Hand-over after the visit to the geothermal contractors' purchasing group

They drill heat-pump boreholes behind existing houses and want a tracked drilling rig for their shared fleet. They will take 25 a year. Their own fitters do the repairs, in ordinary workshops.

**At the hole**
- Holes are upright, or lean by up to 45 degrees.
- They keep their casing: 177.8 mm outside, 150 x 6 thread, lengths of 2.7 m. Feed travel is at least 3.5 m.
- While being positioned, the rig carries 250 kg of further casing and bit.
- It turns the string with 6 kNm steadily and reaches 50 rpm.
- It pulls 40 kN on the string steadily and 80 kN to free a stuck one, and pushes with 30 kN.
- It grips pipe from 76 to 273 mm, and breaks joints of the 177.8 mm casing with 20 kNm.
- Flushing water at 60 bar. The site supply comes on a 2 inch cam coupling.

**Getting there**
- Trailer bed 8 m long; road width 2.55 m.
- No more than 13 t with full tanks.
- Lawns: mean ground pressure below 70 kPa, ready to work.
- It climbs 30 % ramps under its own power.

**On site**
- No mains supply. Electrics are 24 V, like the rest of the fleet.
- Rain, mud and drilling grit every day.
- One operator, who stands beside the hole. A stop must be within reach at the controls, at the engine, on the radio remote and along the path of the moving head. One failed contact must not defeat it.

**Money**
- The works cost has to stay under 300,000 euros. They compared us with heavier rigs and will not pay for capacity they do not use.

## Design

**What the string asks for**

Head and string weigh about 11 kN, an estimate. An 80 kN pull on an upright string therefore needs 91 kN at the feed before guide friction, and I design for 100 kN. Pushing needs 30 kN. The pull settles the layout.

**A pull that would tip the carrier**

With the mast upright, the drill axis stands 1.9 m ahead of the front idlers. Pulling 80 kN there gives 80 x 1.9 = 152 kNm. A 10.5 t rig centred on its 2,356 mm tracks resists with only 103 x 1.18 = 121 kNm, so it would tip. Front jacks would cure that, but the boom would still carry the whole moment, and jacks add cost and weight.

I put the mast's own foot on the ground instead. It is a 25 mm plate of about 0.15 m², so 100 kN presses with a mean 0.66 MPa, and soft ground needs a timber mat. The string pulls about 0.5 m ahead of the plate's middle, so cradle and boom still take 89 x 0.5 = 45 kNm. A load pin in the mast's slide cylinder shows whether the foot bears. Only then does a relief block allow full pull. Otherwise it limits the feed to 30 kN of pull. Push is held to 35 kN at all times.

**Reaching upright and leaning holes**

A mast hinged straight to the chassis would need the tracks to shuffle for every hole. I use a boom that slews 20 degrees each way and lifts 60. The mast tilts and swings at its end, and slides 900 mm to meet the ground. The foot reaches down at up to about 50 degrees from upright.

Cylinders work at 250 bar with 0.9 efficiency:
- Lift, two 110 mm bores: 2 x 238 kN x 0.9 x 0.40 m = 171 kNm with the boom level, against an estimated 115.
- Tilt, one 150 mm bore: 442 x 0.9 x 0.208 = 83 kNm, against an estimated 75 with the 250 kg aboard. This is the tightest of the three.
- Swing, one 125 mm bore: 307 x 0.9 x 0.255 = 70 kNm, against an estimated 32 with the head low.

Slewing rings would serve both slew and swing, but neither turns fully. A 120 mm kingpin and a 160 mm trunnion in bronze bushes cost less, and take grease against grit.

The boom is a welded S355 box with 20 mm sides and 15 mm flanges. With the head high, the swung mast may twist it with 68 kNm, an estimate: 68e6 / (2 x 210 x 165 x 15) = 65 MPa. A diaphragm near each end carries that torque into all four walls.

**Four metres of feed on an 8 m trailer**

A direct cylinder with 3.5 m of stroke is over 7 m long when extended. A half-stroke cylinder with chains must pull twice the load. I choose an endless duplex 28B chain, driven at the mast top. It breaks at 360 kN, 3.6 times the pull. The 14-tooth sprocket has a 99.9 mm pitch radius, so 100 kN needs 10 kNm, exactly the gearbox's rating.

The chain runs 350 mm from the drill axis, so the carriage takes 100 x 0.35 = 35 kNm on guides 550 mm apart. That is 32 kN a pad. The head's peak torque of 7.7 kNm adds 7.7 / 0.255 / 2 = 15 kN, so the worst pad takes 47 kN, or 3.5 MPa on acetal. The pads run on bright drawn bars that need no machining.

The mast is a 200 x 250 x 10 tube. Its weakest section is at the return wheel, where two slotted 20 mm cheeks replace it. Full pull, 510 mm off centre, gives 159 MPa in bending and 13 in compression, without counting the guide bars. S355 yields at 345 in this thickness.

**Turning the string with water through its middle**

Water must enter on the axis, so the motor sits beside it. An 800 cm³ orbital motor gives 1,880 Nm. Through 17, 19 and 65 teeth that becomes 1,880 x 65/17 x 0.96 = 6.9 kNm, at 65 rpm.

Peak torque is 7.7 kNm, or 39.5 kN at the wheel's teeth. With module 6, 80 mm width and a form factor of 2.9, that is about 240 MPa, which calls for case-hardened 16MnCr5. The root's notch, the idler's bending both ways and the flank pressure aren't in that sum, so the gears' life has still to be worked out. The spindle runs in two opposed 130 mm taper roller bearings. The pinion has its own bearings, so the motor shaft carries only torque.

**Gripping and breaking joints**

Two clamps stand one behind the other. The lower one holds and the upper one turns through 30 degrees. Each jaw has a 100 mm cylinder giving 177 kN, and vee dies that close from beyond 273 mm to below 76 mm.

The breakout cylinder gives 65 kN on a lever of 0.427 m at the start, which is 28 kNm, and 0.357 m at the end, which is 23 kNm. The dies are the doubt: at 20 kNm their teeth must hold like a friction coefficient of 0.6.

**A carrier for lawns**

The rig is estimated at 10.5 t dry. I allow 12 t for full tanks, the 250 kg of string and a margin on that estimate. On 400 mm shoes that gives 118 / (2 x 2.356 x 0.4) = 63 kPa. Shoes of 300 mm would give 83 kPa and fail. Bought B3 track parts suit the fitters. Each final drive gives 15 kNm steadily at 0.271 m, together 110 kN. A 30 % ramp takes 34 kN plus rolling drag.

**Power, hoses and stops**

With no mains, a 130 kW diesel drives two 71 cm³ pumps. Seven lines go to the head in one bundle, with a free loop of 3.7 m for feed and slide. A bought triplex pump supplies the flushing water.

Stop buttons, the radio's contacts and a trip wire along each side of the mast lie in two loops. Each loop holds its own force-guided relay. The relays are in series and are the only supply of the valve coils.

**Making 25 a year**

Tooling for castings or pressings would not pay back. Structures are cut plate and sawn sections, welded; large pin bores are machined in the single plates, which a welding jig then lines up. The engine housing is clad in 3 mm sheet. Pivot pins are turned from 42CrMo4 and hardened. Engine, pumps, cylinders, valves, final drives, chains and roller bearings are bought.

**Building and servicing it**

The chassis is welded, then gets tracks, engine and housing. Slew post, boom, tilt head and cradle are pinned on. The mast is built flat and laid in the cradle, then clamps, carriage and head follow. A hinged rear door opens on dipstick and filters. Guide pads and the trunnion are reset with shims, and two jack screws tension the feed chain.

**Check against the brief**

- Leaning holes: missed. The mast reaches 45 degrees, but the foot then stands on an edge, so its grip is to be tested. It pushes sideways as hard as down there, which takes a friction of 1.0, more than soil gives even under spikes, so it must get a hinged sole held by ground anchors. At full pull they face 100 x 0.71 = 71 kN sideways; the sole's hinge and the anchors' number, depth and hold in soft ground have to be worked out.
- Casing and feed travel: met, 4.0 m. Another thread needs another saver adaptor.
- 250 kg while positioning: to be tested, because tilt has only 10 % in hand.
- Rotation: met, 6.9 kNm and 65 rpm.
- Pull: missed when the guide pads run dry. With the foot down, the feed leaves about 89 kN on an upright string and 49 steadily, before friction. Acetal on dry steel rubs with about 0.2, which takes 20 of the feed's 100 kN right at the guides. The other 80 kN act on the drill axis and load the four pads with 2 x 80 x 0.35 / 0.55 = 102 kN. That leaves 69 of the 80, and steadily 37 of the 40. The carriage needs rollers in place of its pads, or the feed a stronger drive. With the foot lifted only about 19 kN remains, also before friction.
- Push: the feed gives 35 kN. Whether the rig's weight holds that on the bit, upright and leaning, is to be tested.
- Pipe sizes: met, the dies fit 329 mm down to 56 mm.
- Breakout: the cylinder gives at least 23 kNm; the grip is to be tested.
- Flushing: the bought pump gives 60 bar and has the coupling. The threaded joints below the swivel seal only on their shoulders, so tightness is to be tested.
- Trailer: about 7.0 m long, met. The carrier is 2.32 m wide, met; the hose loop must be strapped in, and that width is to be tested.
- Mass: 10.5 t dry by estimate, to be weighed.
- Ground pressure: met at 63 kPa for 12 t.
- Ramps: drive force met; stability to be tested.
- Own power and 24 V: met.
- Mud and grit: greased joints and sealed bearings; life to be tested.
- Stops: two channels at all four places, to be tested; the radio's transmitter is still to be chosen. The trip wires run 5.1 m up the mast and end 380 mm past the raised carriage. With the mast laid flat, wires on the lower mast alone would miss the upper 2.3 m of its path. A middle arm guides each wire through a hole whose edges are rounded by hand. Both pass clear of the mast rest; whether the head's hose loop stays off the right one when the mast leans to the left is to be tested.
- One operator: met for drilling, from a console that swings out to about 2.5 m from an upright hole. Missed for loading casing, which needs a crane. A small winch on the mast must lift each length; its rope's way past the raised head, its load on the tilt cylinder and its price have to be worked out.
- Workshop repairs: standard bought parts, shims and greased pins serve them; to be tested.
- Cost: not costed. Plain pivots, no jacks, bought track parts and welded plate serve it. The sum against 300,000 euros is due before release.
- Unused capacity: open. Turning with 6 kNm at 50 rpm takes 31 kW, and flushing with 200 l/min at 60 bar 20 kW, both before losses. Whether a diesel smaller than 130 kW will do must be worked out.

The controller enforces two rules, because forgetting either can tip the rig. The tracks run only while a proximity switch on the mast rest shows that the mast lies there. The mast swings past 45 degrees only with the head low and the boom not slewed, and past that the boom can't slew nor the head rise. Position sensors inside the slew and swing cylinders, out of the grit, give both angles, and the feed's encoder gives the head's height. A lost signal blocks the move. How low the head must be is to be set by a tipping test. The rod cradles only guide a casing that hangs from a crane.

The hinged sole with its anchors and the casing winch are still missing from the model below. I hold back its release until both are in and the feed gives its pull.

design.py (build123d, millimetres) builds the pieces and their assembly, and ends with product, the parts list, where each made piece names the folder of its shop programs. Its other words: bodies: what moves as one, the first standing still; joins: how the copies of a body hold; joints: a tree, each at 0 in the pose drawn; stops: copies that meet at the end of a range; loops: pins that close a linkage; couples: gears, screws, belts and cables; cables: drawn only; order: each copy with the way it comes from, and how far; show: about six seconds of the product at work; digs: goes into the ground; yearly: how many are made in a year; spec: the ratings, loads, sizes and flows of such a product; drives: what moves each axis; tools: tool points with their payload. Part 1 of 8:

FILE: design.py
"""Tracked geothermal drilling rig: crawler carrier, slewing boom, tilting and swinging feed mast, rotary head and two clamps."""
import math
from collections import defaultdict, namedtuple

from build123d import *


def polar(r, angle):
    return r * math.cos(math.radians(angle)), r * math.sin(math.radians(angle))


def circle_of(r, count, first=0, centre=(0, 0)):
    return [(centre[0] + x, centre[1] + y) for x, y in (polar(r, first + 360 * k / count) for k in range(count))]


def grid(xs, ys):
    return [(x, y) for x in xs for y in ys]


def box_section(w, h, wall):
    return {"type": "box", "w": w, "h": h, "wall": wall, "r": 2 * wall}  # EN 10219


def flat_section(w, h):
    return {"type": "rect", "w": w, "h": h}


def along(spot, way, x=None):
    """A place whose z looks toward way."""
    way = Vector(way)
    return Plane(spot, x_dir=x or (AFT if abs(way.X) > 0.9 else RIGHT - way * way.X), z_dir=way).location


def level(z):
    """For a plate drawn in plan, from z upward."""
    return Pos(0, 0, z)


def side(x):
    """For a plate drawn in side view (y, z), from x to the right."""
    return along((x, 0, 0), RIGHT)


def beside(s, inner, t):
    """The same on side s, with its inner face at that distance from the middle."""
    return side(inner if s > 0 else -inner - t)


def front(y):
    """For a plate drawn in front view (x, z), from y forward."""
    return along((0, y, 0), FORE)


# ---- materials and finishes
S355, S235, SHEET = "structural steel S355", "mild steel S235", "steel DC01"
ALLOY, GEAR_STEEL, WEAR_STEEL = "alloy steel 42CrMo4", "case-hardening steel 16MnCr5", "wear steel 450 HB"
BRONZE, ACETAL, FOAM = "phosphor bronze", "acetal (POM)", "foam"
WHITE, GREY, DARK, UMBER = "#eef0f0 paint", "#a5a59c paint", "#26272a paint", "#514a43 paint"
RED, YELLOW, BARE, ZINC = "#c3202a paint", "#d9b95c paint", "#6f6c74 steel", "zinc steel"

# ---- directions
UP, DOWN, RIGHT, LEFT, AFT, FORE = Vector(0, 0, 1), Vector(0, 0, -1), Vector(1, 0, 0), Vector(-1, 0, 0), Vector(0, 1, 0), Vector(0, -1, 0)
SIDES = (-1, 1)

# ---- holes, fits and fasteners; screws from M10 up are class 10.9, and all are set with thread locker
COARSE = {3: 0.5, 4: 0.7, 5: 0.8, 6: 1, 8: 1.25, 10: 1.5, 12: 1.75, 16: 2, 20: 2.5, 24: 3}  # ISO 261
CLEAR = {3: 3.4, 4: 4.5, 5: 5.5, 6: 6.6, 8: 9, 10: 11, 12: 13.5, 16: 17.5, 20: 22, 24: 26}  # ISO 273
BLIND = {3: 8, 4: 12, 5: 14, 6: 16, 8: 22, 10: 26, 12: 32, 16: 42, 20: 46}  # depth of blind tapped holes
HEX_HEAD = {8: (13, 5.3), 10: (16, 6.4), 12: (18, 7.5), 16: (24, 10), 20: (30, 12.5), 24: (36, 15)}  # ISO 4017: across flats, height
HEX_KEY = {3: 2.5, 4: 3, 5: 4, 6: 5, 8: 6, 10: 8, 12: 10, 16: 14, 20: 17}  # ISO 4762
CAP_HEAD = {3: 5.5, 4: 7, 5: 8.5, 6: 10, 8: 13, 10: 16, 12: 18, 16: 24, 20: 30}
BUTTON_HEAD = {5: (9.5, 2.75, 3), 6: (10.5, 3.3, 4), 8: (14, 4.4, 5)}  # ISO 7380: diameter, height, key
SUNK_HEAD = {12: (26.9, 8, 27.5)}  # ISO 10642: diameter, key, countersink
NUT_SIZE = {5: (8, 4.7), 8: (13, 6.8), 10: (16, 8.4), 12: (18, 10.8), 16: (24, 14.8), 20: (30, 18)}  # ISO 4032: across flats, height
JIG_HOLE = 11  # holds a plate on the machine and in the welding jig
PIN_PLAY, END_PLAY, BUSH_PRESS, SPIGOT_PLAY = 0.2, 0.5, 0.1, 0.06
WELD_GAP = 0.1  # a cut hole is dressed to its boss, and welded pieces meet without their beads
GROMMET_LIP = (2.5, 3)  # overhang, thickness
BOSS_PLAY = 0.25  # of a pin in two bosses that are welded on singly
KING_CAP, BIG_CAP, MID_CAP, SMALL_CAP = (140, 12, 20), (105, 12, 20), (70, 12, 20), (40, 5, 8)  # pin caps: diameter, thickness, bolt
KEEPER, KEEPER_HALF, PIN_FLAT = flat_section(20, 12), 25, 1  # a welded keeper faces a flat on a pin's head, which lies PIN_FLAT outside the shank
Bush = namedtuple("Bush", "bore outside length flange thick")
BUSH_120, BUSH_80, BUSH_70 = Bush(120, 140, 90, 165, 5), Bush(80, 95, 60, 115, 5), Bush(70, 85, 60, 100, 5)
Ram = namedtuple("Ram", "bore rod tube pin base_eye rod_eye closed stroke bar", defaults=[250])  # eyes: their widths; closed: pin to pin; bar: its port relief
RAM_EFFICIENCY = 0.9
EYE_NIPPLE, GREASED_PIN = (14, 8), 50  # eyes for pins of this size and more have a bush and a sunk grease nipple: its well and depth
Splines = namedtuple("Splines", "count core tip width")  # ISO 14

# ---- grease nipple DIN 71412 A
GREASE_NIPPLE_D = 6  # thread, major diameter
GREASE_NIPPLE_DEEP = 5.5  # length of the thread
GREASE_NIPPLE_AF = 7  # hexagon, across flats
GREASE_NIPPLE_BODY = 3  # height of the hexagon
GREASE_NIPPLE_ANGLE = 0  # the head's lean from the thread's axis
GREASE_NIPPLE_Z = 3  # height at which the head's axis leaves the thread's
GREASE_NIPPLE_OUT = 0  # along the head's axis to its foot
GREASE_NIPPLE_HEAD = 6.5  # diameter of the head's bead, which the coupler grips

# ---- crawlers: x from the middle of a track, y and z as for the rig
GAUGE, SHOE_WIDTH, WHEEL_Y, WHEEL_Z = 1900, 400, 1178, 334
TRACK_PITCH, TRACK_LINKS, SPROCKET_TEETH = 160, 40, 21  # B3 chain; every second tooth meets a bush
WHEEL_R = TRACK_PITCH / 2 / math.sin(math.tau / SPROCKET_TEETH)
SHOE_FACE = WHEEL_Z - WHEEL_R  # from the line of the pins
LINK_RAIL, LINK_BACK, LINK_X, TRACK_BUSH, TRACK_PIN = 32, 38, (32, 54, 55, 77), 46, 30
SHOE_SECTION = [(78, LINK_BACK), (78, LINK_BACK + 6), (56, LINK_BACK + 9), (50, SHOE_FACE)]
SHOE_BOLTS, SHOE_BOLT = grid((-28, 28), (-45, 45)), (22, 28, 10)  # head, recess, its depth
ROLLER_Z, ROLLER_SEAT, CARRIER_Z = 160, 26, 575
ROLLER_R = ROLLER_Z - SHOE_FACE - LINK_RAIL - 0.03
ROLLER_YS, CARRIER_YS = [220 * k - 770 for k in range(8)], (-450, 560)
ROLLER_PROFILE = [(40.1, 92), (150, 92, 2), (150, 82), (2 * ROLLER_R, 80), (2 * ROLLER_R, 28), (100, 20)]
ROLLER_SHAFT, COLLAR, COLLAR_BOSS, COLLAR_FOOT = 40, (94, 136, -62, 62), 52, 22
ROLLER_BOLT_X, ROLLER_BOLT_Y = 115, 46
TOP_RUN_R = ROLLER_Z - SHOE_FACE + 4.4  # the pins over a carrier roller, where a straight link bridges it
TRACK_PATH = [(WHEEL_Y, WHEEL_Z, WHEEL_R), *[(y, CARRIER_Z, TOP_RUN_R) for y in CARRIER_YS[::-1]], (-WHEEL_Y, WHEEL_Z, WHEEL_R)]
FRAME_IN, FRAME_T, FRAME_INNER_T, FRAME_LOW, FRAME_HIGH = 135, 15, 20, ROLLER_Z + ROLLER_SEAT, 405
FRAME_TOP, FRAME_NOSE, FRAME_END, FRAME_DECK = FRAME_HIGH + FRAME_T, -1290, 885, 880
FRAME_WINDOW, FRAME_SLOT = (290, 610, 240, 355, 20), ((60, 245), (60, 345), 50)
HATCH, HATCH_T, HATCH_SCREWS = (240, 660, 222, 368, 12), 6, grid((262, 638), (242, 348))
ROLLER_BAR, IDLER_GUIDE, IDLER_GUIDE_Y = flat_section(40, 25), flat_section(30, 25), (-1280, -600)  # the guides run on under the top plate, and stiffen the open fork against the idler's side thrust
IDLER_TREAD = 2 * (WHEEL_R * math.cos(math.tau / SPROCKET_TEETH) - LINK_RAIL) - 0.04
IDLER_HUB, IDLER_RIM = [(60.1, 78), (130, 78, 3), (140, 25)], [(-60, 25), (-40, 78), (0, 78, 3), (0, 28), (32, 25)]  # the rim's diameters count from the tread
IDLER_SHAFT, IDLER_BLOCK, YOKE_ARM = 60, (79, 134.5, -70, 70, -35, 35), (79, 104, 0, 290, -30, 30)
YOKE_HEAD, RECOIL_FOOT = (-104, 104, 260, 290, -60, 60), (-104, 104, 1788, 1808, -60, 60)
RECOIL = [(70, 290, 700), *[(130, y, y + 26) for y in range(300, 690, 40)], (50, 700, 1500), (100, 1500, RECOIL_FOOT[2])]  # spring, push rod and grease cylinder
GREASE_VALVE = [(22, 0, 85), (10, 85, 100)]  # looks out through the hatch
RECOIL_TAPS = [(16, 20, AFT, [(s * 88, RECOIL_FOOT[3], 0) for s in SIDES])]
BULKHEAD_T, BULKHEAD_LOW = 20, 250
DRIVE_SPIGOT, DRIVE_PLATE_R, DRIVE_BOLTS = 210, 185, circle_of(128, 16, 11.25)  # the bored pilots take the track's pull, and the bolts only the torque
DRIVE_JOINT, DRIVE_JIG = 520, [(600, 350), (900, 240), (900, 360)]  # the drive's housing is welded and bored apart, and then butt welded to the frame
DRIVE_NOSE, DRIVE_WEB_R, DRIVE_WEB_W, DRIVE_WEB_T = (600, 245), 164, 120, 15  # two webs and a cheek box in the plate that carries the drive
DRIVE_WEB_FROM, DRIVE_WEB_PAST, DRIVE_CHEEK_T, DRIVE_CHEEK_HOLE = 20, 40, 10, 305
DRIVE_REACH = math.dist(DRIVE_NOSE, (WHEEL_Y, WHEEL_Z))
DRIVE_MOTOR = [(290, -FRAME_IN, -110), (DRIVE_SPIGOT - SPIGOT_PLAY, -175, -FRAME_IN), (190, -300, -175), (150, -110, 120)]
DRIVE_VALVE = (-70, 70, -60, 60, -350, -300, 10)
SPROCKET_T, SPROCKET_BORE, SPROCKET_TIP, SPROCKET_POCKET, SPROCKET_LAND = 40, 280, 284, 25, 0.8  # land: half a tip, in degrees
DRUM_PILOT, SPROCKET_JIG = SPROCKET_BORE - SPIGOT_PLAY, circle_of(205, 3)
DRIVE_DRUM = [(150.1, -109), (280, -109), (280, -45), (356, -45), (356, -20), (DRUM_PILOT, -20), (DRUM_PILOT, 25, 1), (276, 25), (276, 150, 4), (240, 156), (236, 168), (0, 168), (0, 121), (150.1, 121)]
DRUM_STUDS, SPROCKET_BOLTS = circle_of(105, 12), circle_of(161, 16)
DRIVE_TAPS = [(16, 25, DOWN, [(x, y, -FRAME_IN) for x, y in DRIVE_BOLTS])]
DRUM_TAPS = [(16, 25, UP, [(x, y, -20) for x, y in SPROCKET_BOLTS])]
LASHING_AT, LASHING_BOSS, LASHING_LINK = (-330, 345), (80, 30), (75, 190, 20)

# ---- chassis
CROSS_BEAM, BEAM_YS, BEAM_X, BEAM_CAP_T = box_section(200, 150, 12), (-200, 770), 1070, 8  # low enough for a track that sags
BEAM_TOP, BEAM_Z, BEAM_HALF = FRAME_TOP + CROSS_BEAM["h"], FRAME_TOP + CROSS_BEAM["h"] / 2, CROSS_BEAM["w"] / 2
WALL_X, WALL_T, BELLY_Z, DECK_Z, DECK_T = 280, 20, 440, 900, 10
NOSE_Y, NOSE_T, TAIL_Y, REAR_Y = BEAM_YS[0] - BEAM_HALF, 30, 1600, 2850
DECK_TOP, NOTCH = DECK_Z + DECK_T, BEAM_HALF + 0.5
WALL_OUTLINE = [(NOSE_Y, BEAM_TOP), (BEAM_YS[0] + NOTCH, BEAM_TOP), (BEAM_YS[0] + NOTCH, BELLY_Z), (BEAM_YS[1] - NOTCH, BELLY_Z), (BEAM_YS[1] - NOTCH, BEAM_TOP),
                (BEAM_YS[1] + NOTCH, BEAM_TOP), (BEAM_YS[1] + NOTCH, BELLY_Z), (TAIL_Y, BELLY_Z), (TAIL_Y, DECK_Z), (NOSE_Y, DECK_Z)]
WALL_WINDOWS = [(330, 600, 660, 800, 50), (1000, 1400, 680, 800, 50)]
NOSE_OUTLINE = [(420, 430, 30), (420, 735, 60), (WALL_X + WALL_T + 2, 735), (WALL_X + WALL_T + 2, DECK_TOP + 5, 10)]
DECK_OUTLINE = [(WALL_X + 10, NOSE_Y), (WALL_X + 10, 30), (540, 30, 30), (540, TAIL_Y - 5)]
DECK_WELL = (-230, 230, -230, -10, 40)  # hoses
KING_Y, KING_LUG_ZS, KING_LUG_T, KING_LUG_R, KING_LUG_X, KINGPIN = -500, (440, 855), 50, 130, 260, 120
KING_LUG_JIG = [(s * 130, NOSE_Y - 80) for s in SIDES]
SLEW_BASE, SLEW_Z, SLEW_LUG_T, SLEW_LUG_R, SLEW_LUG_Y = (-470, 150), 820, 25, 55, (105, 290)
SLEW_RAM = Ram(110, 60, 130, 50, 61, 61, 740, 300)
SLEW_LUG_ZS = (SLEW_Z - 31 - SLEW_LUG_T, SLEW_Z + 31)
SLEW_LUG_JIG = [(-350, 150), (-350, 225)]
TAIL_BEAM, TAIL_BEAM_Y, FLOOR_T = box_section(100, 150, 8), (880, 2780), 10
FLOOR_TOP, TAIL_BEAM_X = BELLY_Z + FLOOR_T, WALL_X + WALL_T + TAIL_BEAM["w"] / 2
TAIL_BEAM_TOP = FLOOR_TOP + TAIL_BEAM["h"]
REST_Y, REST_T = 880, 20
REST_OUTLINE = [(380, DECK_TOP), (380, 1455), (280, 1565), (178, 1565), (178, 1750, 10), (150, 1770, 8), (128, 1750), (112, 1690), (0, 1690)]
REST_WINDOW, REST_SLOT, REST_HOLES = (-290, 290, 1000, 1400, 60), ((-70, 1660), (70, 1660), 26), [(s * x, z) for s in SIDES for x, z in ((240, 1535), (130, 1540), (130, 1600), (65, 1600))]
REST_SWITCH_AT, REST_SWITCH, REST_SWITCH_BOLTS = (70, 1625), [(-20, 20, -9, 15, 0, 5, 3), (-15, 15, 9, 63, 0, 30, 3)], grid((-12, 12), (0,))  # looks up at a skid of the mast, from 2 mm below the rest's edge
GUARD_Y, GUARD_T, GUARD_OUTLINE = 70, 8, [(500, DECK_TOP), (500, 1160, 230)]
GUARD_WINDOW = (-240, 240, 960, 1090, 40)  # hoses

# ---- engine housing
HOUSE_X, ROOF_Z, PANEL_T, HOUSE_POST = 1080, 1510, 3, box_section(60, 60, 6)
POST_X, POST_YS = HOUSE_X - PANEL_T - 30, (TAIL_Y + PANEL_T + 30, REAR_Y - PANEL_T - 30)
PANEL_SCREW_ZS, ROOF_SCREW_XS, RAIL_Z = (520, 870, 1220), (-900, 0, 900), ROOF_Z - HOUSE_POST["h"] / 2
END_PANEL_SCREWS = grid((-POST_X, POST_X), PANEL_SCREW_ZS) + grid(ROOF_SCREW_XS, (RAIL_Z,))
END_PANEL_HOLE = 7  # ISO 273 coarse for M6: the screws stand far apart on a welded frame
LOUVRE_YS, LOUVRE_ZS, LOUVRE_H = [(1690, 2210), (2240, 2760)], range(490, 1240, 30), 13
ROOF_X, ROOF_SKIRT, ROOF_BEND = HOUSE_X + 20, 250, 6
PANEL_ARCH = (-WALL_X - WALL_T - TAIL_BEAM["w"] - 3, WALL_X + WALL_T + TAIL_BEAM["w"] + 3, 0, 880)
PANEL_PORTS = [(380, 990), (690, 760), (880, 790), (-620, 1000), (-620, 1120)]  # hoses and leads
PANEL_GROMMET = (102, 90)  # hole, bore
VENT_ZS, REAR_VENT_XS, DOOR_VENT_XS = range(1100, 1380, 40), (650, 990), (35, 445)  # on each side of the middle
DOORWAY, DOOR_LAP, DOOR_POST_X = (-520, 520, 520, 1400, 20), 15, 575  # the door opens on the engine's dipstick, filler and filters
DOOR_POST_SCREW_ZS = (520, 960, 1400)
DOOR_POST_SCREWS = grid((-DOOR_POST_X, DOOR_POST_X), DOOR_POST_SCREW_ZS)
DOOR_RIB, DOOR_RIB_HALF, DOOR_RIB_ZS, DOOR_OPEN = box_section(30, 30, 3), 470, (560, 1040), 120
HINGE_AT, HINGE_ZS, HINGE_HALF, HINGE_T, HINGE_KNUCKLE, HINGE_PIN = (-545, REAR_Y + 9), (640, 1280), 40, 5, 16, 8
HINGE_LEAVES, HINGE_BOLTS = (-45, 80), (grid((-DOOR_POST_X - HINGE_AT[0],), (-25, 25)), grid((65,), (-25, 25)))  # on the post and on the door, from the pin
DOOR_LOCK_AT, DOOR_LOCK, DOOR_LOCK_TURN = (492, 960), [(28, -PANEL_T, 0), (22, 0, 14)], 90
DOOR_CAM, DOOR_CAM_SHAFT, DOOR_CAM_STOP = ((0, 0, 13), (36, 0, 9)), 12, (10, 3)  # the stop pin: its radius and size
DOOR_HANDLE_AT, DOOR_HANDLE, DOOR_HANDLE_TAPS = (420, 880), (20, 50), [(8, 14, DOWN, [(0, s * 80, 0) for s in SIDES])]
ANTENNA_AT, ANTENNA = (950, 1720), [(20, -12, 0), (36, 0, 20), (8, 20, 190)]
REAR_STOP, REAR_SWITCH = (860, 900), (860, 640)

# ---- power pack, about the crankshaft's middle
CRANK = Vector(0, 2230, 900)
MOUNT_D, MOUNT_H, MOUNT_STUD, MOUNT_STUD_LENGTH, MOUNT_PAD, ENGINE_FOOT_T = 75, 50, 12, 37, (90, 15), 15
MOUNT_CUP, MOUNT_TRAVEL = (88, 4), 3  # a steel cup stops the rubber, so that the fan keeps 10 of the 20 mm in its shroud
ENGINE_FEET = grid((-TAIL_BEAM_X, TAIL_BEAM_X), (-290, 290))
ENGINE_FOOT_Z = TAIL_BEAM_TOP + MOUNT_PAD[1] + MOUNT_H - CRANK.Z
ENGINE_BLOCKS = [(-520, 400, -190, 190, -160, 260, 30), (-260, 260, -160, 160, -380, -160, 40), (-500, 370, -130, 130, 260, 420, 30), (-470, 340, -90, 90, 420, 480, 40),
                 *[(x - 45, x + 45, -340, 340, ENGINE_FOOT_Z, ENGINE_FOOT_Z + ENGINE_FOOT_T) for x in (-TAIL_BEAM_X, TAIL_BEAM_X)],
                 *[(x - 45, x + 45, -170, 170, ENGINE_FOOT_Z, -150) for x in (-TAIL_BEAM_X, TAIL_BEAM_X)]]
ENGINE_DRUMS = [(450, 400, 520), (180, -570, -520), (70, -730, -520, 0, 60), (620, -790, -720, 0, 60), (150, -500, -300, -250, 130), (120, 120, 390, -230, -40),
                (90, -450, 330, 170, 330), (200, -120, 80, 270, 330), (240, 150, 900, 300, 400), (100, 80, 150, 280, 350), (90, -420, 330, -165, 330), (230, 300, 800, -290, 400)]
EXHAUST = (90, 400, 780, 820, 300)
ENGINE_SERVICE = [(105, -100, 110, -130, 238), (105, -60, 110, -10, 238), (60, 0, 120, -260, 215), (14, -150, 200, 110, 195)]  # oil and fuel filter, oil filler and dipstick
PUMP_BOLTS, PUMP_PILOT, PUMP_EAR = circle_of(90.5, 2), (127, 12.7), 20  # SAE C, two bolts
ENGINE_TAPS = [(16, 35, RIGHT, [(520, y, z) for y, z in PUMP_BOLTS])]
PUMP_DRUMS, PUMP_BLOCKS = [(160, 520, 545), (150, 545, 930)], [(600, 720, -60, 60, -110, 130, 15), (770, 900, -60, 60, -110, 130, 15)]
COOLER_SEAL, COOLER_BACK, SHROUD_END, SHROUD_BORE = (8, 15), -929, -745, 660  # a rubber edge seals it to the louvres; two thirds of the fan stand in the shroud
COOLER_FACE = PANEL_T - HOUSE_X + COOLER_SEAL[0]
COOLER_BLOCKS = [(COOLER_FACE, COOLER_BACK, -480, 480, FLOOR_TOP - CRANK.Z + 10, 520), (COOLER_FACE, -800, -530, 530, FLOOR_TOP - CRANK.Z, FLOOR_TOP - CRANK.Z + 10), (COOLER_BACK, SHROUD_END, -350, 350, -300, 420)]
COOLER_BOLTS = grid((-1030, -830), (-507, 507))
COOLER_NECK_AT, COOLER_CAP = (-1000, 300), (76, 18)  # its filler stands through the roof
BATTERY, BATTERY_POLES = (-139, 139, -87, 87, 0, 190, 8), [(18, 190, 208, s * 110, 55) for s in SIDES]
BATTERY_XS, BATTERY_Y, STRAP_W = (565, 890), 1820, 50
STRAP_HALF, STRAP_TIP = 94, 140
STRAP_BOLT_Y, TRAY, TRAY_T = 122, (-160, 160, -145, 145, 10), 12
STRAP_LEG, STRAP_BEND = BATTERY[5] - TRAY_T, 3
FUSE_BOX_AT, FUSE_BOX, FUSE_BOX_BOLTS = Vector(900, 2040, FLOOR_TOP), [(-80, 80, -35, 35, 0, 4, 5), (-60, 60, -35, 35, 4, 45, 5)], grid((-71, 71), (0,))
BATTERY_SWITCH = [(60, -55, 0), (22, 0, 20), (18, 20, 45), *[(10, -75, -55, s * 16, 0) for s in SIDES]]

# ---- tanks and valves
TANK_T, TANK_BASE_T = 4, 6
OIL_TANK = (470, 960, 1540, 470)  # half width, from y, to y, height
OIL_TANK_BOLTS, FILTER_AT, FILTER_BOLTS = grid((-505, 505), (1000, 1250, 1500)), (-250, 1250), circle_of(78, 4, 45)
FILTER_DRUMS, FILLER_AT, FILLER_DRUMS = [(180, 0, 12), (120, 12, 100), (110, -300, 0)], (250, 1250), [(180, 0, 12), (90, 12, 90), (70, -100, 0)]
TANK_PORT, TANK_FLANGE, TANK_FLANGE_TAP = 114, (180, 20), 14
TANK_END_IN, BAFFLE = 8, (1010, 1490, 0, 300)  # the baffle stands between the return and the outlet
OUTLET, OUTLET_AT, OUTLET_YS = {"type": "tube", "d": 76.1, "wall": 2.9}, PANEL_PORTS[0], (1520, 1585)  # low in the rear end, so that the pump's inlet is flooded
OIL_DRAIN, FUEL_DRAIN, DRAIN_THREAD, DRAIN_COLLAR, DRAIN_HEX = (420, 1100), (0, 1150), (24, 14), (29, 4), (22, 9)  # DIN 910
FUEL_TANK, FUEL_FILLER_DRUMS = (215, 310, 1450, 260), [(180, 0, 12), (90, 12, 130), (40, -265, 0)]
FUEL_BEARER, FUEL_BEARER_YS = flat_section(60, 15), (360, 1400)
FUEL_TANK_BOLTS, FUEL_FILLER_AT = grid((-248, 248), FUEL_BEARER_YS), (0, 735)
VALVE_AT, VALVE_SLICES, VALVE_PITCH = Vector(0, 420, DECK_TOP), 8, 60
VALVE_XS, VALVE_PORT_Y = [VALVE_PITCH * (k - (VALVE_SLICES - 1) / 2) for k in range(VALVE_SLICES)], 35
VALVE_FEET, VALVE_BOLTS = (-330, 330, -90, 90, 0, 10, 10), grid((-310, 310), (-60, 60))
VALVE_BODY, VALVE_COIL, VALVE_PORT = (-280, 280, -75, 75, 10, 130), (-20, 20, 75, 190, 40, 110), (26, 130, 150)
PILOT_AT, PILOT_BLOCK = Vector(-930, TAIL_Y, 1210), (-60, 60, -100, 0, -130, 150)
PILOT_COILS = [(36, -100, -140, 0, z) for z in range(-100, 130, 44)]
PILOT_TAPS = [(8, 20, AFT, [(0, 0, z) for z in (-90, 110)])]

STAND, STAND_X, STAND_END, STAND_Z = box_section(80, 80, 6), -570, -1100, 846
TABLE, TABLE_T = (-1130, -720, -420, 830, 20), 10
TABLE_TOP = STAND_Z + STAND["h"] + TABLE_T
FLUSH_AT = Vector(-935, -400, TABLE_TOP)
FLUSH_BLOCKS = [(-180, 180, 0, 380, 22, 345, 25), (-180, 180, 20, 470, 0, 22, 10), (-170, 20, 380, 820, 100, 280, 15), (-215, 10, 820, 1050, 0, 250, 20), (-215, -60, 860, 1010, 290, 370, 15),
                (-170, 130, 1000, 1130, 0, 22, 10)]
FLUSH_DRUMS = [(290, -15, 0, 0, 190), (240, -150, -15, 0, 190), (170, -200, -150, 0, 190), (80, 700, 1100, -170, 270)]
FLUSH_CAPS = [(62, 240, 300, -140, y) for y in (880, 990)] + [(60, 0, 120, -120, 760)]
FLUSH_MOTOR = [(-65, 65, -320, -200, 125, 260, 25), (-55, 55, -300, -220, 85, 125, 5), (-30, 50, -290, -215, 260, 310, 5)]
FLUSH_COVER, FLUSH_PLUGS = (170, -192, -180, 190, 160), [(50, -235, -215, y, z) for y, z in grid((870, 935, 1000), (70, 180))]  # a bearing's cover, and the valves' plugs
FLUSH_RODS, FLUSH_FILLER = [(24, 380, 820, -172, z) for z in (215, 260)], (36, 345, 365, 0, 35)
FLUSH_STUDS = [(16, -330, -320, x, z) for x, z in grid((-40, 40), (150, 235))] + [(18, -25, -15, x, z) for x, z in circle_of(132, 8, 22.5, FLUSH_DRUMS[0][3:])]
FLUSH_BOLTS, FLUSH_INLET, FLUSH_INLET_BORE = grid((-140, 100), (430, 1105)), (63, 1050, 1130, -50, 110), 50  # 2 inch cam coupling
TABLE_GROMMET = (20.5, 7)  # hole, bore
FLUSH_EYES = [(-95, 60, 345), (95, 60, 345), (95, 320, 345)]
FLUSH_TAPS = [(20, 36, UP, FLUSH_EYES)]
EYE_BOLT = (72, 40, 40, 14, 30)  # DIN 580 M20: ring, its bore, collar, its height, shank
BEACON_AT, BEACON_POLE, BEACON_Z, BEACON_SEAT = (-850, 200), box_section(40, 40, 3), 1425, (100, 12)
BEACON_BASE, BEACON_DOME = [(100, 0, 25), (12, -20, 0)], [(0, 25), (96, 25), (92, 125), (78, 146), (50, 155), (0, 157)]

# ---- control cabinet on the housing's front wall, z out of the wall
CABINET_AT, CABINET, CABINET_WALL = Vector(790, TAIL_Y, 1130), (-200, 200, -200, 200, 0, 150, 12), 6
CABINET_BOLTS, CABINET_SCREWS = grid((-160, 160), (-165, 165)), grid((-186, 186), (-186, 186))
CABINET_GLANDS = range(-160, 161, 40)  # carrier, mast, head, console, rear stop, engine, plus, minus, antenna
CONTROLLER_AT, CONTROLLER, CONTROLLER_BOLTS = (-70, 40), [(-100, 100, -90, 90, 0, 5, 6), (-78, 78, -85, 85, 5, 48, 8), (-55, 55, -105, -85, 12, 40)], grid((-90, 90), (-70, 70))
RADIO_AT, RADIO, RADIO_BOLTS = (110, 85), [(-45, 45, -62, 62, 0, 5, 6), (-42, 42, -42, 42, 5, 55, 8)], grid((0,), (-52, 52))
RADIO_SOCKET = (12, 42, 57, 0, 35)
BOARD_AT, BOARD, BOARD_T, BOARD_HOLES, STANDOFF = (115, -65), (-60, 60, -40, 40, 3), 1.6, grid((-55, 0, 55), (-35, 35)), (5.5, 10, 6)
TERMINAL_Y, TERMINAL_PITCH, SUPPLY_X, CHECK_AT = 33, 5.08, -38, (53, -9)  # the first pins of the board's terminals
STOP_XS, OUTPUT_XS = (-46.4, -24.4, 9.2, 31.2), (16, 30, 44)  # console, housing, mast and radio; the valves of carrier, mast and head
FUSES_AT, FUSES, FUSES_BOLTS = (-30, 162), [(-70, 70, -18, 18, 0, 5, 4), (-52, 52, -18, 18, 5, 40, 4)], grid((-62, 62), (0,))
CABINET_TAPS = [(5, 6, UP, [(at[0] + x, at[1] + y, CABINET_WALL) for at, spots in ((CONTROLLER_AT, CONTROLLER_BOLTS), (RADIO_AT, RADIO_BOLTS), (FUSES_AT, FUSES_BOLTS)) for x, y in spots]),
                (3, 6, UP, [(BOARD_AT[0] + x, BOARD_AT[1] + y, CABINET_WALL + STANDOFF[1]) for x, y in BOARD_HOLES]),
                (5, 14, UP, [(x, y, CABINET[5]) for x, y in CABINET_SCREWS])]
STOP_BUTTON, STOP_NUT = [(40, 18, 32), (30, 0, 18), (22, -20, 0), (20, -60, -20)], (30, 22, 8)  # IEC 60947-5-1, 22 mm
STOP_THREAD = [(22, 20, UP, [(0, 0, 0)])]

SLEW, LIFT, TILT, SWING, BREAKOUT = 8, 2, 41, -40, 6
SLEW_RANGE, LIFT_RANGE, TILT_RANGE, SWING_RANGE, BREAKOUT_RANGE = (-20, 20), (0, 60), (12, 112), (-90, 20), (-15, 15)

# ---- slew post: about the kingpin, z as for the rig
BOSS_D, CHEEK_X, CHEEK_T, BOOM_PIN, BOOM_PIVOT = 130, 131, 30, 80, (-250, 950)
KING_Z, KING_GRIP = (KING_LUG_ZS[0] + KING_LUG_ZS[1] + KING_LUG_T) / 2, KING_LUG_ZS[1] + KING_LUG_T - KING_LUG_ZS[0]
KING_BOSS_D, KING_BOSS = 180, KING_GRIP - 2 * (KING_LUG_T + BUSH_120.thick + END_PLAY)
LIFT_RAM, LIFT_BASE, LIFT_BOSS = Ram(110, 63, 130, 70, 60, 60, 862, 340), (-330, 540), (125, 390)
KING_NIPPLE_ANGLE, NIPPLE_ACCESS = 60, 36  # a hole in the boom's lower flange leads to the lift boss's nipple
LIFT_X = LIFT_BOSS[1] / 2 + BUSH_70.thick + END_PLAY + LIFT_RAM.base_eye / 2
LIFT_GRIP = 2 * LIFT_X + LIFT_RAM.base_eye + END_PLAY
POST_CHEEK = [(*LIFT_BASE, 85), (-120, 528, 0), (30, 528, 0), (30, 845, 0), (-120, 845, 0), (*BOOM_PIVOT, 110)]
POST_CHEEK_JIG = [(-60, 620), (-300, 700), (-60, 720)]
POST_WEB, POST_WEB_T, POST_WEB_ZS = [(CHEEK_X, -345), (CHEEK_X, 30), (75, 125, 30)], 30, (615, 805)  # the upper web lies between the slew levers and backs their whole root
POST_BREAST_T = 20
SLEW_TIP, SLEW_LEVER_YS, SLEW_LEVER_JIG = (-400, -250), (-320, -130), [(-300, -255), (-210, -255)]
BULKHEAD_Y, BULKHEAD, HOSE_PLATE_T = -185, (-345, -185, SLEW_LUG_ZS[1] + SLEW_LUG_T, 1350, 25), 10
BULKHEAD_PORTS, UNION, UNION_BORE, UNION_NUT_T = grid((-305, -225), (1030, 1115, 1200, 1285)), (42, 50, 16, 36), 25, 11  # ISO 8434-1 30S, M42 x 2: thread, hexagon, its length, stub

# ---- boom: about its foot pin
BOOM_LENGTH, BOOM_HALF, BOOM_X, BOOM_SIDE_T, BOOM_FLANGE_T, BOOM_FLANGE_Z = 1320, 105, 95, 20, 15, 75
BOOM_DIAPHRAGM_Y, BOOM_DIAPHRAGM_LAND, BOOM_DIAPHRAGM_SNIPE = 70, 15, 15  # one shuts the box at this distance from each pin; its clipped corners vent and drain the box
BOOM_FLANGE_END = BOOM_DIAPHRAGM_Y - BOOM_DIAPHRAGM_LAND
BOOM_BOSS, BOOM_FLANGE_YS = 2 * (CHEEK_X - END_PLAY - BUSH_80.thick), (BOOM_FLANGE_END - BOOM_LENGTH, -BOOM_FLANGE_END)
LIFT_TIP, TILT_BASE, TILT_EAR_R, TILT_EAR_RUN = (-850, -10), (-40, 200), 95, -480
TILT_RAM = Ram(150, 80, 175, 70, 2 * (BOOM_X - END_PLAY), 2 * (CHEEK_X - END_PLAY), 950, 600)
LUG_BOSS_70 = (130, TILT_RAM.pin, 50)  # set through the side plate
TILT_BASE_GRIP = 2 * (BOOM_X + LUG_BOSS_70[2])
HANGER_AT, HANGER, HANGER_FOOT, COLLAR_BORE = (110, -185), (105, 85), 70, 126  # from the middle of its foot; a split rubber collar in its ring grips the head's hoses
BOOM_HANGER_Y = -1000

# ---- tilt head: about the tilt pin
SWING_Y, SWING_FACE, THRUST_T, HEAD_PLATE_T, HEAD_PLATE_R = 150, 245, 10, 40, 330
HEAD_PLATE_Z, TILT_TIP = SWING_FACE - THRUST_T - HEAD_PLATE_T, (360, 135)
TILT_CHEEK = [(0, 0, 110), (*TILT_TIP, 70), (435, HEAD_PLATE_Z, 0), (-130, HEAD_PLATE_Z, 0)]
TILT_CHEEK_JIG = [(70, 110), (190, 60), (240, 150)]
SWING_RAM, SWING_ARM, SWING_ARM_ANGLE, SWING_EAR_R = Ram(125, 70, 148, 80, 70, 70, 1005, 705), 420, -41, 105
SWING_TIP, SWING_BOSS = (polar(SWING_ARM, SWING_ARM_ANGLE)[0], SWING_Y + polar(SWING_ARM, SWING_ARM_ANGLE)[1]), (140, SWING_RAM.pin, 190)
HEAD_BEAM_T, HEAD_BEAM_X, HEAD_BEAM_YS, ROOT_GAP = 60, 175, (-125, 25), 3
HEAD_BEAM_Z = HEAD_PLATE_Z - HEAD_BEAM_T
SWING_BUSH, SWING_HUB = Bush(160, 180, 85, 220, 5), (240, 180, 90)
TRUNNION_PLAY, TRUNNION_SHIM_T = 0.2, 3  # the shim's thickness is picked to leave this end play, and a thinner one takes up wear
TRUNNION_CAP_Z = -THRUST_T - SWING_HUB[2] - SWING_BUSH.thick - TRUNNION_PLAY  # from the swing face
TRUNNION_END = TRUNNION_CAP_Z + TRUNNION_SHIM_T
TRUNNION_BOLTS, TRUNNION_CAP = circle_of(52, 6, 30), (220, 25)
TRUNNION_NIPPLE, TRUNNION_GREASE = (68, 0), (3.5, 30)  # the cross hole: its size and height

# ---- mast cradle: about the swing axis, from the swing face
DISC_R, DISC_T, DISC_JIG = 300, 30, grid((-90, 90), (-200, 200))
TRUNNION_HEAD, DISC_RECESS = (200, 12), (200.4, 14)  # the head's shoulder carries the mast, and its weld only the cap's friction
CRADLE_BOX, CRADLE_YS = box_section(260, 180, 10), (-950, 1400)
CRADLE_TOP, CRADLE_MID = DISC_T + CRADLE_BOX["h"], DISC_T + CRADLE_BOX["h"] / 2
SADDLE_YS, SADDLE_T = (-795, 930), 25
SWING_BASE, SWING_Z, SWING_LUG_T = (330, 1330), HEAD_BEAM_Z + SWING_BOSS[2] + END_PLAY + SWING_RAM.rod_eye / 2 - SWING_FACE, 30
SWING_LUG = [(CRADLE_BOX["w"] / 2, 1400), (CRADLE_BOX["w"] / 2, 1120), (240, 1262, 40), (402, 1262, 66), (402, 1400, 66)]
SWING_LUG_JIG = [(165, 1230), (165, 1360), (235, 1340)]
DIAPHRAGM_Y, DIAPHRAGM_T = 1130, 20  # it and the head plate carry the ends of the swing lugs across the box
CRADLE_HANGER_YS, TOP_HANGER = (880, 1350), (360, CRADLE_MID + 30)  # the head's hoses hang from the cradle's top, near the middle of the feed
SLIDE_RAM, SLIDE_FLANGE, SLIDE_FLANGE_BOLTS = Ram(90, 56, 105, 50, 0, 59, 1125, 900), (-115, 115, -75, 75, 15), grid((-88, 88), (-48, 48))
CRADLE_END_T, CRADLE_RIM, SLIDE_FLANGE_T = 25, 10, 25
SLIDE_VALVE, SLIDE_PIPE = (60, 60, 70), 16  # its load-holding valve on the flange, and the pipe to the far end
MAST_VALVE_AT, MAST_VALVE_YS = (-CRADLE_BOX["w"] / 2, 540, CRADLE_MID), range(-125, 126, 50)
MAST_VALVE, MAST_VALVE_BOLTS = [(-60, 60, -210, 210, 0, 10, 8), (-55, 55, -170, 170, 10, 100), *[(55, 85, y - 20, y + 20, 25, 85) for y in MAST_VALVE_YS]], grid((-40, 40), (-192, 192))
FEED_RELIEF, FEED_RELIEF_COIL = (-55, 55, 102, 168, MAST_VALVE[1][5], 148), (36, 55, 105, 135, 124)  # on the ports of the bank's feed section
FEED_RELIEF_TAPS = [(8, 16, UP, [(s * 44, 156, MAST_VALVE[1][5]) for s in SIDES])]

# ---- guide blocks, for the mast in its cradle and the carriage on the mast
BAR, BAR_X = flat_section(80, 30), 110  # bright drawn, h11, and so are the spacers
GUIDE_LENGTH, PAD_T, SHIM_T, SPACER, RETAINER = 300, 10, 0.5, flat_section(80, BAR["h"]), flat_section(130, 25)
SIDE_NOTCH, SIDE_PLAY, SPACER_HOLE = (260, 5), 0.25, 22  # holds an acetal pad against the bar's edge; the wide holes let the spacer take up its wear
GUIDE_BOLT_X = BAR_X + BAR["w"] / 2 + SIDE_PLAY + PAD_T - SIDE_NOTCH[1] + SPACER["w"] / 2
GUIDE_BOLT_YS, GUIDE_EDGE, PAD_SHIFT = (-100, 0, 100), GUIDE_BOLT_X + SPACER["w"] / 2, (RETAINER["w"] - SPACER["w"]) / 2
PAD_INSERT, PAD_PLAY = (-30, 30, -130, 130, 5), 0.5  # steel, which takes the bolts' load off the acetal

# ---- mast: y from the front of the lower clamp, z from the drill axis
MAST_PIVOT_Y, GUIDE_TOP, MAST_BOX = 1715, -340, box_section(200, 250, 10)
BOX_TOP, MAST_X = GUIDE_TOP - BAR["h"], MAST_BOX["w"] / 2
BOX_LOW, BOX_MID = BOX_TOP - MAST_BOX["h"], BOX_TOP - MAST_BOX["h"] / 2
MAST_RISE = CRADLE_TOP + SADDLE_T + PAD_T + SHIM_T / 2 + BAR["h"] - BOX_LOW
FOOT_BOX, MAIN_BOX, BED_BAR_END, SLIDE_BAR_END, MAST_CHEEK_T = (-100, 730), (1030, 6500), 740, 3700, 20  # the foot reaches past the clamp and its bolts, and takes the pull
FOOT_PLATE, FOOT_PLATE_T = [(150, GUIDE_TOP - 2), (300, -390, 15), (325, -530, 15), (160, -540), (150, BOX_LOW - BAR["h"] - 8, 10)], 25
SLIDE_PIN_Y, SLIDE_LUG_T, SLIDE_LUG_R, SLIDE_LUG_Y = 150, 40, 52, 75
SLIDE_Z = CRADLE_MID - MAST_RISE
SLIDE_GRIP = SLIDE_RAM.rod_eye + 2 * (END_PLAY + SLIDE_LUG_T)
LOAD_PIN_PLUG = (20, 25)  # the slide's pin measures what the mast asks of the rig
FEED_RANGE, FEED_STOP, FEED_STOP_HALF = (-1100, 2900), flat_section(50, 30), 35  # at the low end the adaptor's joint lies between the clamps
CHAIN_PITCH, CHAIN_ROLLER, CHAIN_PLATE, CHAIN_PIN = 44.45, 27.94, 37, 15.9  # ISO 606 28B-2, which breaks at 360 kN: 3.6 times the pull
CHAIN_INNER, CHAIN_OUTER, CHAIN_ROWS = [(-53, -45.3), (-14.3, 14.3), (45.3, 53)], [(-59.6, -53.2), (53.2, 59.6)], (-29.8, 29.8)
CHAIN_RAIL = flat_section(25, 6)  # the rollers run on it, and the plates stay off the box
FEED_TEETH, FEED_SPAN, CHAIN_Z, RETURN_Y = 14, 131, BOX_TOP + CHAIN_RAIL["h"] + CHAIN_ROLLER / 2 + 0.1, 880
FEED_R = CHAIN_PITCH / 2 / math.sin(math.pi / FEED_TEETH)
FEED_Z, FEED_Y = CHAIN_Z - FEED_R, RETURN_Y + FEED_SPAN * CHAIN_PITCH
FEED_TOOTH_W, FEED_ROOT, FEED_TIP, FEED_HUB = 29.4, FEED_R - CHAIN_ROLLER / 2 - 0.02, FEED_R + 10, (140, 2 * (MAST_X - MAST_CHEEK_T - END_PLAY))
RETURN_PIN, NEEDLE_PLAY, FEED_SHAFT, FEED_SPLINES, FEED_SPLINES_HALF = 60, 0.04, 70, Splines(10, 72, 82, 12), 75
RETURN_HUB, RETURN_SPACER = 110, (80, RETURN_PIN + 0.3, 24)  # the wheel passes between the guides
TAKE_UP, TAKE_UP_T, TAKE_UP_JIG = (-100, 50, -40, 40, 8), 40, [(-75, s * 20) for s in SIDES]  # tensions the chain by one pitch a side
TAKE_UP_LUG, TAKE_UP_LUG_HALF, TAKE_UP_LUG_Y, TAKE_UP_BOLT = flat_section(TAKE_UP_T, 30), 35, RETURN_Y + 70, 100
SKID, SKID_X, SKID_YS = flat_section(20, 60), 70, (4200, 4800)  # lie on the mast rest and keep the hoses off it
TOP_CHEEK_R, FEED_SPIGOT, FEED_BOLTS = 160, 150, circle_of(134, 8, 22.5)  # the spigots take the chain's pull
FEED_GEARBOX = [(FEED_SPIGOT - SPIGOT_PLAY, -MAST_CHEEK_T, 0), (300, 0, 22), (225, 22, 235), (238, 70, 95), (238, 190, 215), (205, 235, 345), (220, 325, 345), (150, 345, 560), (175, 440, 470)]
FEED_MOTOR_HEAD = [(-75, 75, -80, 95, 560, 690, 20), (-38, 38, 70, 135, 400, 520, 10)]
FEED_HOUSING = [(FEED_SPIGOT - SPIGOT_PLAY, -MAST_CHEEK_T), (300, 22), (120, 65)]
FEED_NIPPLE_Z = 55
ENCODER, ENCODER_TAPS = [(118, 0, 6), (60, 6, 50)], circle_of(51, 3, 60)
INCLINOMETER_AT, INCLINOMETER = (MAST_X, 3900, BOX_MID), [(-45, 45, -30, 30, 0, 5, 5), (-28, 28, -30, 30, 5, 32, 5)]
INCLINOMETER_BOLTS = grid((-37, 37), (0,))
CLIP_YS, CLIP, CLIP_BORES, CLIP_BOLTS = (4000, 5000, 6000), (-75, 75, -18, 18, 0, 50, 4), [(-38, 29), (-6, 29), (21, 17), (42, 11)], grid((-62, 62), (0,))
HOOK_Y, HOOK_T, HOOK_AT = 300, 20, (-265, -500)
HOOK_ARM = [(-MAST_X, -440), (-MAST_X, -375), (-300, -375, 10), (-300, -415, 10), (-200, -415)]
BLOCK_AT, CLAMP_VALVE = Vector(310, 300, -470), [(-62, 62, -60, 0, -85, 70, 10)]
BLOCK_PORTS, BLOCK_TAPS = [(-26, 5), (26, 5)], [(10, 25, AFT, [(x, 0, 40) for x in (-35, 35)])]
BLOCK_ARM = [(MAST_X, -540), (MAST_X, -410), (375, -400, 10), (375, -555, 10), (240, -555)]
TRIP_AT, TRIP_YS, TRIP_ARM_T = (370, -350), (725, 3500, 6200), 10  # a trip wire runs up each side of the mast, from a switch by the clamps through the middle arm to a sprung anchor past the raised head
TRIP_ARM = [(MAST_X, -540), (MAST_X, -440), (300, -440, 20), (335, -385, 20), (335, -315, 8), (405, -315, 8), (405, -470, 30), (300, -540, 30)]
TRIP_SWITCH, TRIP_PLUNGER, TRIP_BUTTON = (-35, 35, -35, 35, 0, 110, 6), [(26, 110, 135), (10, 135, 175)], [(26, 35, 50, 0, 60), (40, 50, 64, 0, 60)]
TRIP_TAPS, TRIP_ANCHOR = [(8, 14, DOWN, [(s * 22, 0, 0) for s in SIDES])], [(10, -25, 0), (22, 0, 130), (10, 130, 160)]

# ---- clamps
CLAMP_T, CLAMP_GAP, TIER_YS, THROAT = 30, 200, (0, 400), 165
TIER_DEPTH, BED_T, BED_X = 2 * CLAMP_T + CLAMP_GAP, 25, 200
BED_TOP, WING_PIN, WING_PIN_X, TIE_AT, TIE_D = GUIDE_TOP + BED_T, 60, 588, (210, 192), 76
WING = [(275, -165, 120), (600, -52, 90), (642, -10, 40), (632, 50, 30), (612, 72), (440, 120)]
CLAMP_OUTLINE = [(BED_X - 10, BED_TOP), (212, -265, 30), *WING, (312, 152, 20), (258, 245, 40), (THROAT, 245, 45), (THROAT, 0)]
BREAKOUT_OUTLINE = [(110, -272, 60), *WING, (300, 132, 20), (280, 148, 10), (THROAT, 148, 20), (THROAT, 0)]
CLAMP_WINDOW = [(535, 22, 17), (308, -42, 26), (345, 102, 26)]
JAW_RAM, JAW_OPEN, JAW_POSE, JAW_HALF = Ram(100, 60, 115, WING_PIN, CLAMP_GAP - 1, 0, 338, 145), 175, 160, 75.5  # apex of the vee, from the axis
JAW_GUIDE, JAW_GUIDE_T, RIB_T, RIB_TOP = (THROAT + 5, 425), 15, 15, 108
COVER_T, COVER_SLOT = 10, ((95, 0), (138, 0), 50)
DIE_BACK, DIE_HALF, DIE_W, DIE_VEE, DIE_TOOTH, DIE_YS, DIE_SCREW_Z = 25, 56, 80, 20, 14, (-58, 58), 35
DIE_SCALLOP, NOSE_BLOCK_T, JAW_TAIL, JAW_TAIL_T = 10, 50, 205, 15
DIE_EDGE, DIE_LIP = JAW_HALF - JAW_TAIL_T - 0.2, 20  # the slides reach past the block as lips, which take the torque off the dies' screws
JAW_BLOCK_Y, LUG_BOSS_60 = CLAMP_GAP / 2 - 2, (90, WING_PIN, 20)
GUARD_RING, GUARD_RING_T, GUARD_RING_BOLTS = (THROAT + 4, 230, 178, 362), 30, [polar(200, a) for a in (180, 270, 360)]

# A ring on each face of the breakout clamp runs in a closed, greased groove of its saddle: the outer flank takes the cylinder's pull, and the inner one its push.
TURN_RING, TURN_RING_T, TURN_RING_BOLTS = (190, 240, 190, 350), 15, [polar(215, a) for a in range(190, 351, 20)]
SADDLE_OUTLINE, TURN_SADDLE_T, SADDLE_PLAY = [(BED_X, BED_TOP), (290, -170, 30), (290, 70, 20), (THROAT, 70, 10), (THROAT, 0)], 40, 0.4
SADDLE_GROOVE = (TURN_RING[0] - SADDLE_PLAY, TURN_RING[1] + SADDLE_PLAY, TURN_RING[2] + BREAKOUT_RANGE[0] - 2, TURN_RING[3] + BREAKOUT_RANGE[1] + 2)
SADDLE_GROOVE_DEEP, SADDLE_BOLT_X, SADDLE_JIG = TURN_RING_T + END_PLAY, 175, [(s * x, z) for s in SIDES for x, z in ((265, -120), (120, -270))]
SADDLE_NIPPLE, SADDLE_GREASE = (SADDLE_OUTLINE[1][0], -60, TURN_SADDLE_T - 12), (5, 10, 60)  # the grease way: its bore, its thread's depth, its own
TURN_SADDLE_Y = TIER_DEPTH / 2 + END_PLAY + TURN_SADDLE_T / 2  # from the middle of the clamp
BED_YS, BED_BOLT_X, BED_BOLT_YS = [(-10, 270), (350, 710)], 125, [(80, 180), (450, 610)]
YOKE, YOKE_T = (THROAT + 2, 270, 222, 318), 50  # carries the jaws' force round the throat
BREAKOUT_RAM, BREAKOUT_TIP, BREAKOUT_BASE, BREAKOUT_EAR = Ram(70, 35, 82, 40, 84, 60, 465, 225), (400, -150), (330, -720), 58
BREAKOUT_BRACKET, BRACKET_T = [(MAST_X, -385), (290, -420, 30), (385, -700, 60), (358, -785, 40), (252, -770, 30), (250, -570, 15), (MAST_X, -570)], 20
BRACKET_JIG, BREAKOUT_BOSS = [(200, -480), (290, -600)], (70, BREAKOUT_RAM.pin, (TIER_DEPTH - BREAKOUT_RAM.rod_eye) / 2 - END_PLAY)  # the bosses reach in to the rod's eye
BRACKET_YS = [TIER_YS[1] + TIER_DEPTH / 2 + s * (BREAKOUT_RAM.base_eye / 2 + END_PLAY + BRACKET_T / 2) for s in SIDES]
MAST_DIAPHRAGM_T, MAST_DIAPHRAGM_SNIPE = 10, 20  # one in the foot box behind each bracket; its clipped corners vent and drain the box

# ---- rod cradles on the mast's left, each about its own y
RACK_YS, RACK_FOOT, RACK_FOOT_T, RACK_BOLTS = (1300, 3300), (-100, 100, BOX_MID - 62, BOX_MID + 62, 10), 10, grid((-75, 75), (BOX_MID - 35, BOX_MID + 35))
RACK_X, RACK_GAP, RACK_T, RACK_PIVOT = -MAST_X - RACK_FOOT_T, 30, 10, (-688, 115)
RACK_BACK = [(-525, -545), (-830, 122)]
RACK_OUTLINE = [(RACK_X, -545), (RACK_X, -435), (-400, -435, 20), (-440, -330, 20), (-540, -330, 20), (-715, 55, 15), (-640, 80, 30), (-645, 175, 40), (-770, 150), RACK_BACK[1], RACK_BACK[0]]
RACK_WEB_T, RACK_HOLES = 8, [(-490, -400), (-470, -490), (-420, -490)]
RACK_HEAD = [(-768, 148), (-720, 160), (-665, 160, 10), (-648, 135, 10), (-648, 80, 10), (-768, 80, 10)]  # shuts the post's top, and bears and greases the pin
ROD_CENTRE, ARM_BAND, ARM_T, ARM_LOBE, RACK_PIN = (-480, 140), (140, 205, 182, 285), 12, 55, 25
LINER_T, LINER_ARC = 4, (195, 280)
CLAW, CLAW_T, CLAW_SLOT, CLAW_BOLTS = [(-590, 85), (-545, 28, 90), (-450, 28, 70), (-395, 88), (-418, -50, 50), (-560, -55, 60), (-625, 30)], 10, ((-520, -8), (-482, -8), 26), [(-590, 20), (-440, -20)]
CLAW_POST, ARM_TIE = (30, 90), CLAW_BOLTS[1]
RACK_RAM, RACK_BASE, RACK_TIP, RACK_RAM_Y, RACK_RANGE = Ram(32, 20, 40, RACK_PIN, 79, 53, 215, 80, bar=160), (-622, -235), (-565, -10), -80, (-5, 20)
RACK_GRIP = 160
RACK_PIVOT_SPARE = 0.7  # the pivot pin is this much longer again, for what the arms' plate and welds scatter
RACK_PIVOT_GRIP = 2 * (RACK_GAP + RACK_T + 1 + ARM_T) + RACK_PIVOT_SPARE

# ---- carriage and rotary head, in the mast's frame
CARRIAGE_YS, CARRIAGE_T, HEAD_X, HEAD_SIDE_T = (1900, 2750), 25, 300, 20
CARRIAGE_Z = GUIDE_TOP + SHIM_T / 2 + PAD_T
CARRIAGE_TOP, CARRIAGE_GUIDE_YS = CARRIAGE_Z + CARRIAGE_T, (CARRIAGE_YS[0] + GUIDE_LENGTH / 2, CARRIAGE_YS[1] - GUIDE_LENGTH / 2)
HEAD_SIDE = [(CARRIAGE_YS[0], CARRIAGE_TOP), (CARRIAGE_YS[1], CARRIAGE_TOP), (CARRIAGE_YS[1], -220, 20), (2400, 150, 40), (2090, 165, 30), (CARRIAGE_YS[0], -115, 10)]
APRON, APRON_T = [(HEAD_X, CARRIAGE_TOP), (HEAD_X, -120), (70, -190)], 12
ANCHOR_Y, ANCHOR = RETURN_Y + 30 * CHAIN_PITCH, (44, 163, 56)  # half width, half length, height
ANCHOR_SLOT_XS, ANCHOR_SLOT, ANCHOR_GROOVE = [k * CHAIN_PITCH for k in range(-3, 4)], (28.3, 26), (31, 31)  # width, depth
CASE_Y, CASE_GAP, CASE_T, CASE_R, CASE_WALL = 2200, 98, 40, 300, 30  # a case of plates with flat faces, its wall faced after welding
MODULE, BACKLASH, WHEEL_TEETH, IDLER_TEETH, PINION_TEETH, GEAR_W = 6, 0.4, 65, 19, 17, 80
LOBE_ANGLE, LOBE_R = 56, 112
IDLER_AT = polar(MODULE * (WHEEL_TEETH + IDLER_TEETH) / 2, LOBE_ANGLE)
PINION_AT = polar(MODULE * (WHEEL_TEETH + 2 * IDLER_TEETH + PINION_TEETH) / 2, LOBE_ANGLE)
COVER_SCREWS = [polar(CASE_R - CASE_WALL / 2, LOBE_ANGLE + a) for a in range(36, 325, 18)] + [circle_of(LOBE_R - CASE_WALL / 2, 1, LOBE_ANGLE + a, PINION_AT)[0] for a in (-75, 0, 75)]
COVER_DOWELS, DOWEL = [polar(CASE_R - CASE_WALL / 2, LOBE_ANGLE + a) for a in (99, 261)], (10, 50)
CASE_CLAMPS, CLAMP_WELL = [polar(CASE_R - CASE_WALL / 2, LOBE_ANGLE + a) for a in (63, 189, 297)], (17, 10)  # hold the welded case for its bores, its face and its dowel holes
CASE_BACK, CASE_BOLT_ZS = (-HEAD_X, HEAD_X, CARRIAGE_TOP + 4, 150, 10), (-230, -120, -10, 100)
CASE_BOLT_Y, CASE_JIG = CASE_Y + (CASE_GAP + CASE_T) / 2, circle_of(225, 3, LOBE_ANGLE + 60)
CARRIER_SPIGOT, CARRIER_PLAY, CARRIER_FLANGE, CARRIER_BOLTS = 250, 0.06, (390, 28), circle_of(172, 8, 22.5)
CARRIER_SHIM_T, CASE_TAP = 2, 30  # the shims' thickness is picked to set the bearings; the tapped holes end short of the oil
CARRIER_SEAT = CASE_T + CARRIER_SHIM_T
CARRIER_RING, CARRIER_GROOVE = (240, 5), (242, 17, 6.6)  # O-ring: bore, cord; its groove: root, start, width
LEAD_IN_ANGLE, CARRIER_LEAD_IN, IDLER_LEAD_IN = 20, 4, 2.5  # ISO 3601-2: the cone at the mouth of each bore that an O-ring enters, and its lengths
PLUG_THREAD, PLUG_PITCH, PLUG_COLLAR, PLUG_HEX, OVERFLOW_STUB = (12, 12), 1.5, (18, 4.5), (13, 6), (16, 10.5, 26)  # DIN 910
# The case is full of its own 15 l of gear oil. Hoses from its back, and from behind the rear bearing, rise to an expansion tank whose breather holds it under 0.2 bar.
EXPANSION_AT, EXPANSION_FOOT, EXPANSION_BOLTS = (355, 440), (-35, 45, -90, 90, 0, 6, 8), grid((5,), (-75, 75))  # on the back of the panel's post
EXPANSION_TANK, EXPANSION_GLASS = [(40, 6, 50), (100, 50, 310), (44, 310, 345)], (-12, 12, -54, -45, 110, 250)
JUNCTION_BOX, JUNCTION_BOLTS = [(-40, 60, 250, 350, -8, 0, 8), (-40, 60, 303, 350, 0, 70, 4)], grid((-15, 35), (268,))  # for the speed pick-up's lead
NOZZLE_AT, NOZZLE_THREAD, NOZZLE_PITCH, NOZZLE_HEX, NOZZLE_STUB, CARRIER_PLUG = (-85, 0), (10, 8), 1, (14, 7), (10, 7, 20), (14, 3, 5)  # the plug: collar, its height, key
PICK_UP_AT, PICK_UP_REACH = circle_of(MODULE * IDLER_TEETH / 2, 1, LOBE_ANGLE + 110, IDLER_AT)[0], CASE_T + (CASE_GAP - GEAR_W) / 2 - 1.5  # faces the idler's teeth
TAPER, SEAL = (130, 200, 45), (125, 150, 13)  # bearing 32026 X; shaft seal DIN 3760
TAPER_RACE, SPINDLE_SEAT = (178, 164), TAPER[0] + 0.02
SEAL_Z, SEAL_LIP = TAPER[2] + 6, SEAL[1] - 12  # the seal goes in from the oil's side, and the oil presses it against the carrier's lip
SPINDLE_BORE, SPINDLE_COLLAR, WHEEL_SEAT, NOSE_THREAD, TAIL_THREAD, CASING_THREAD = 60, 156, 135, (110, 6), (100, 4), (150, 6)
WHEEL_JOURNAL = WHEEL_SEAT + 0.09
BEARING_END = CASE_GAP / 2 + TAPER[2]  # along the spindle, from the middle of the case
NOSE_AT, TAIL_AT, NOSE_LENGTH, TAIL_LENGTH = -130, 135, 44, 45
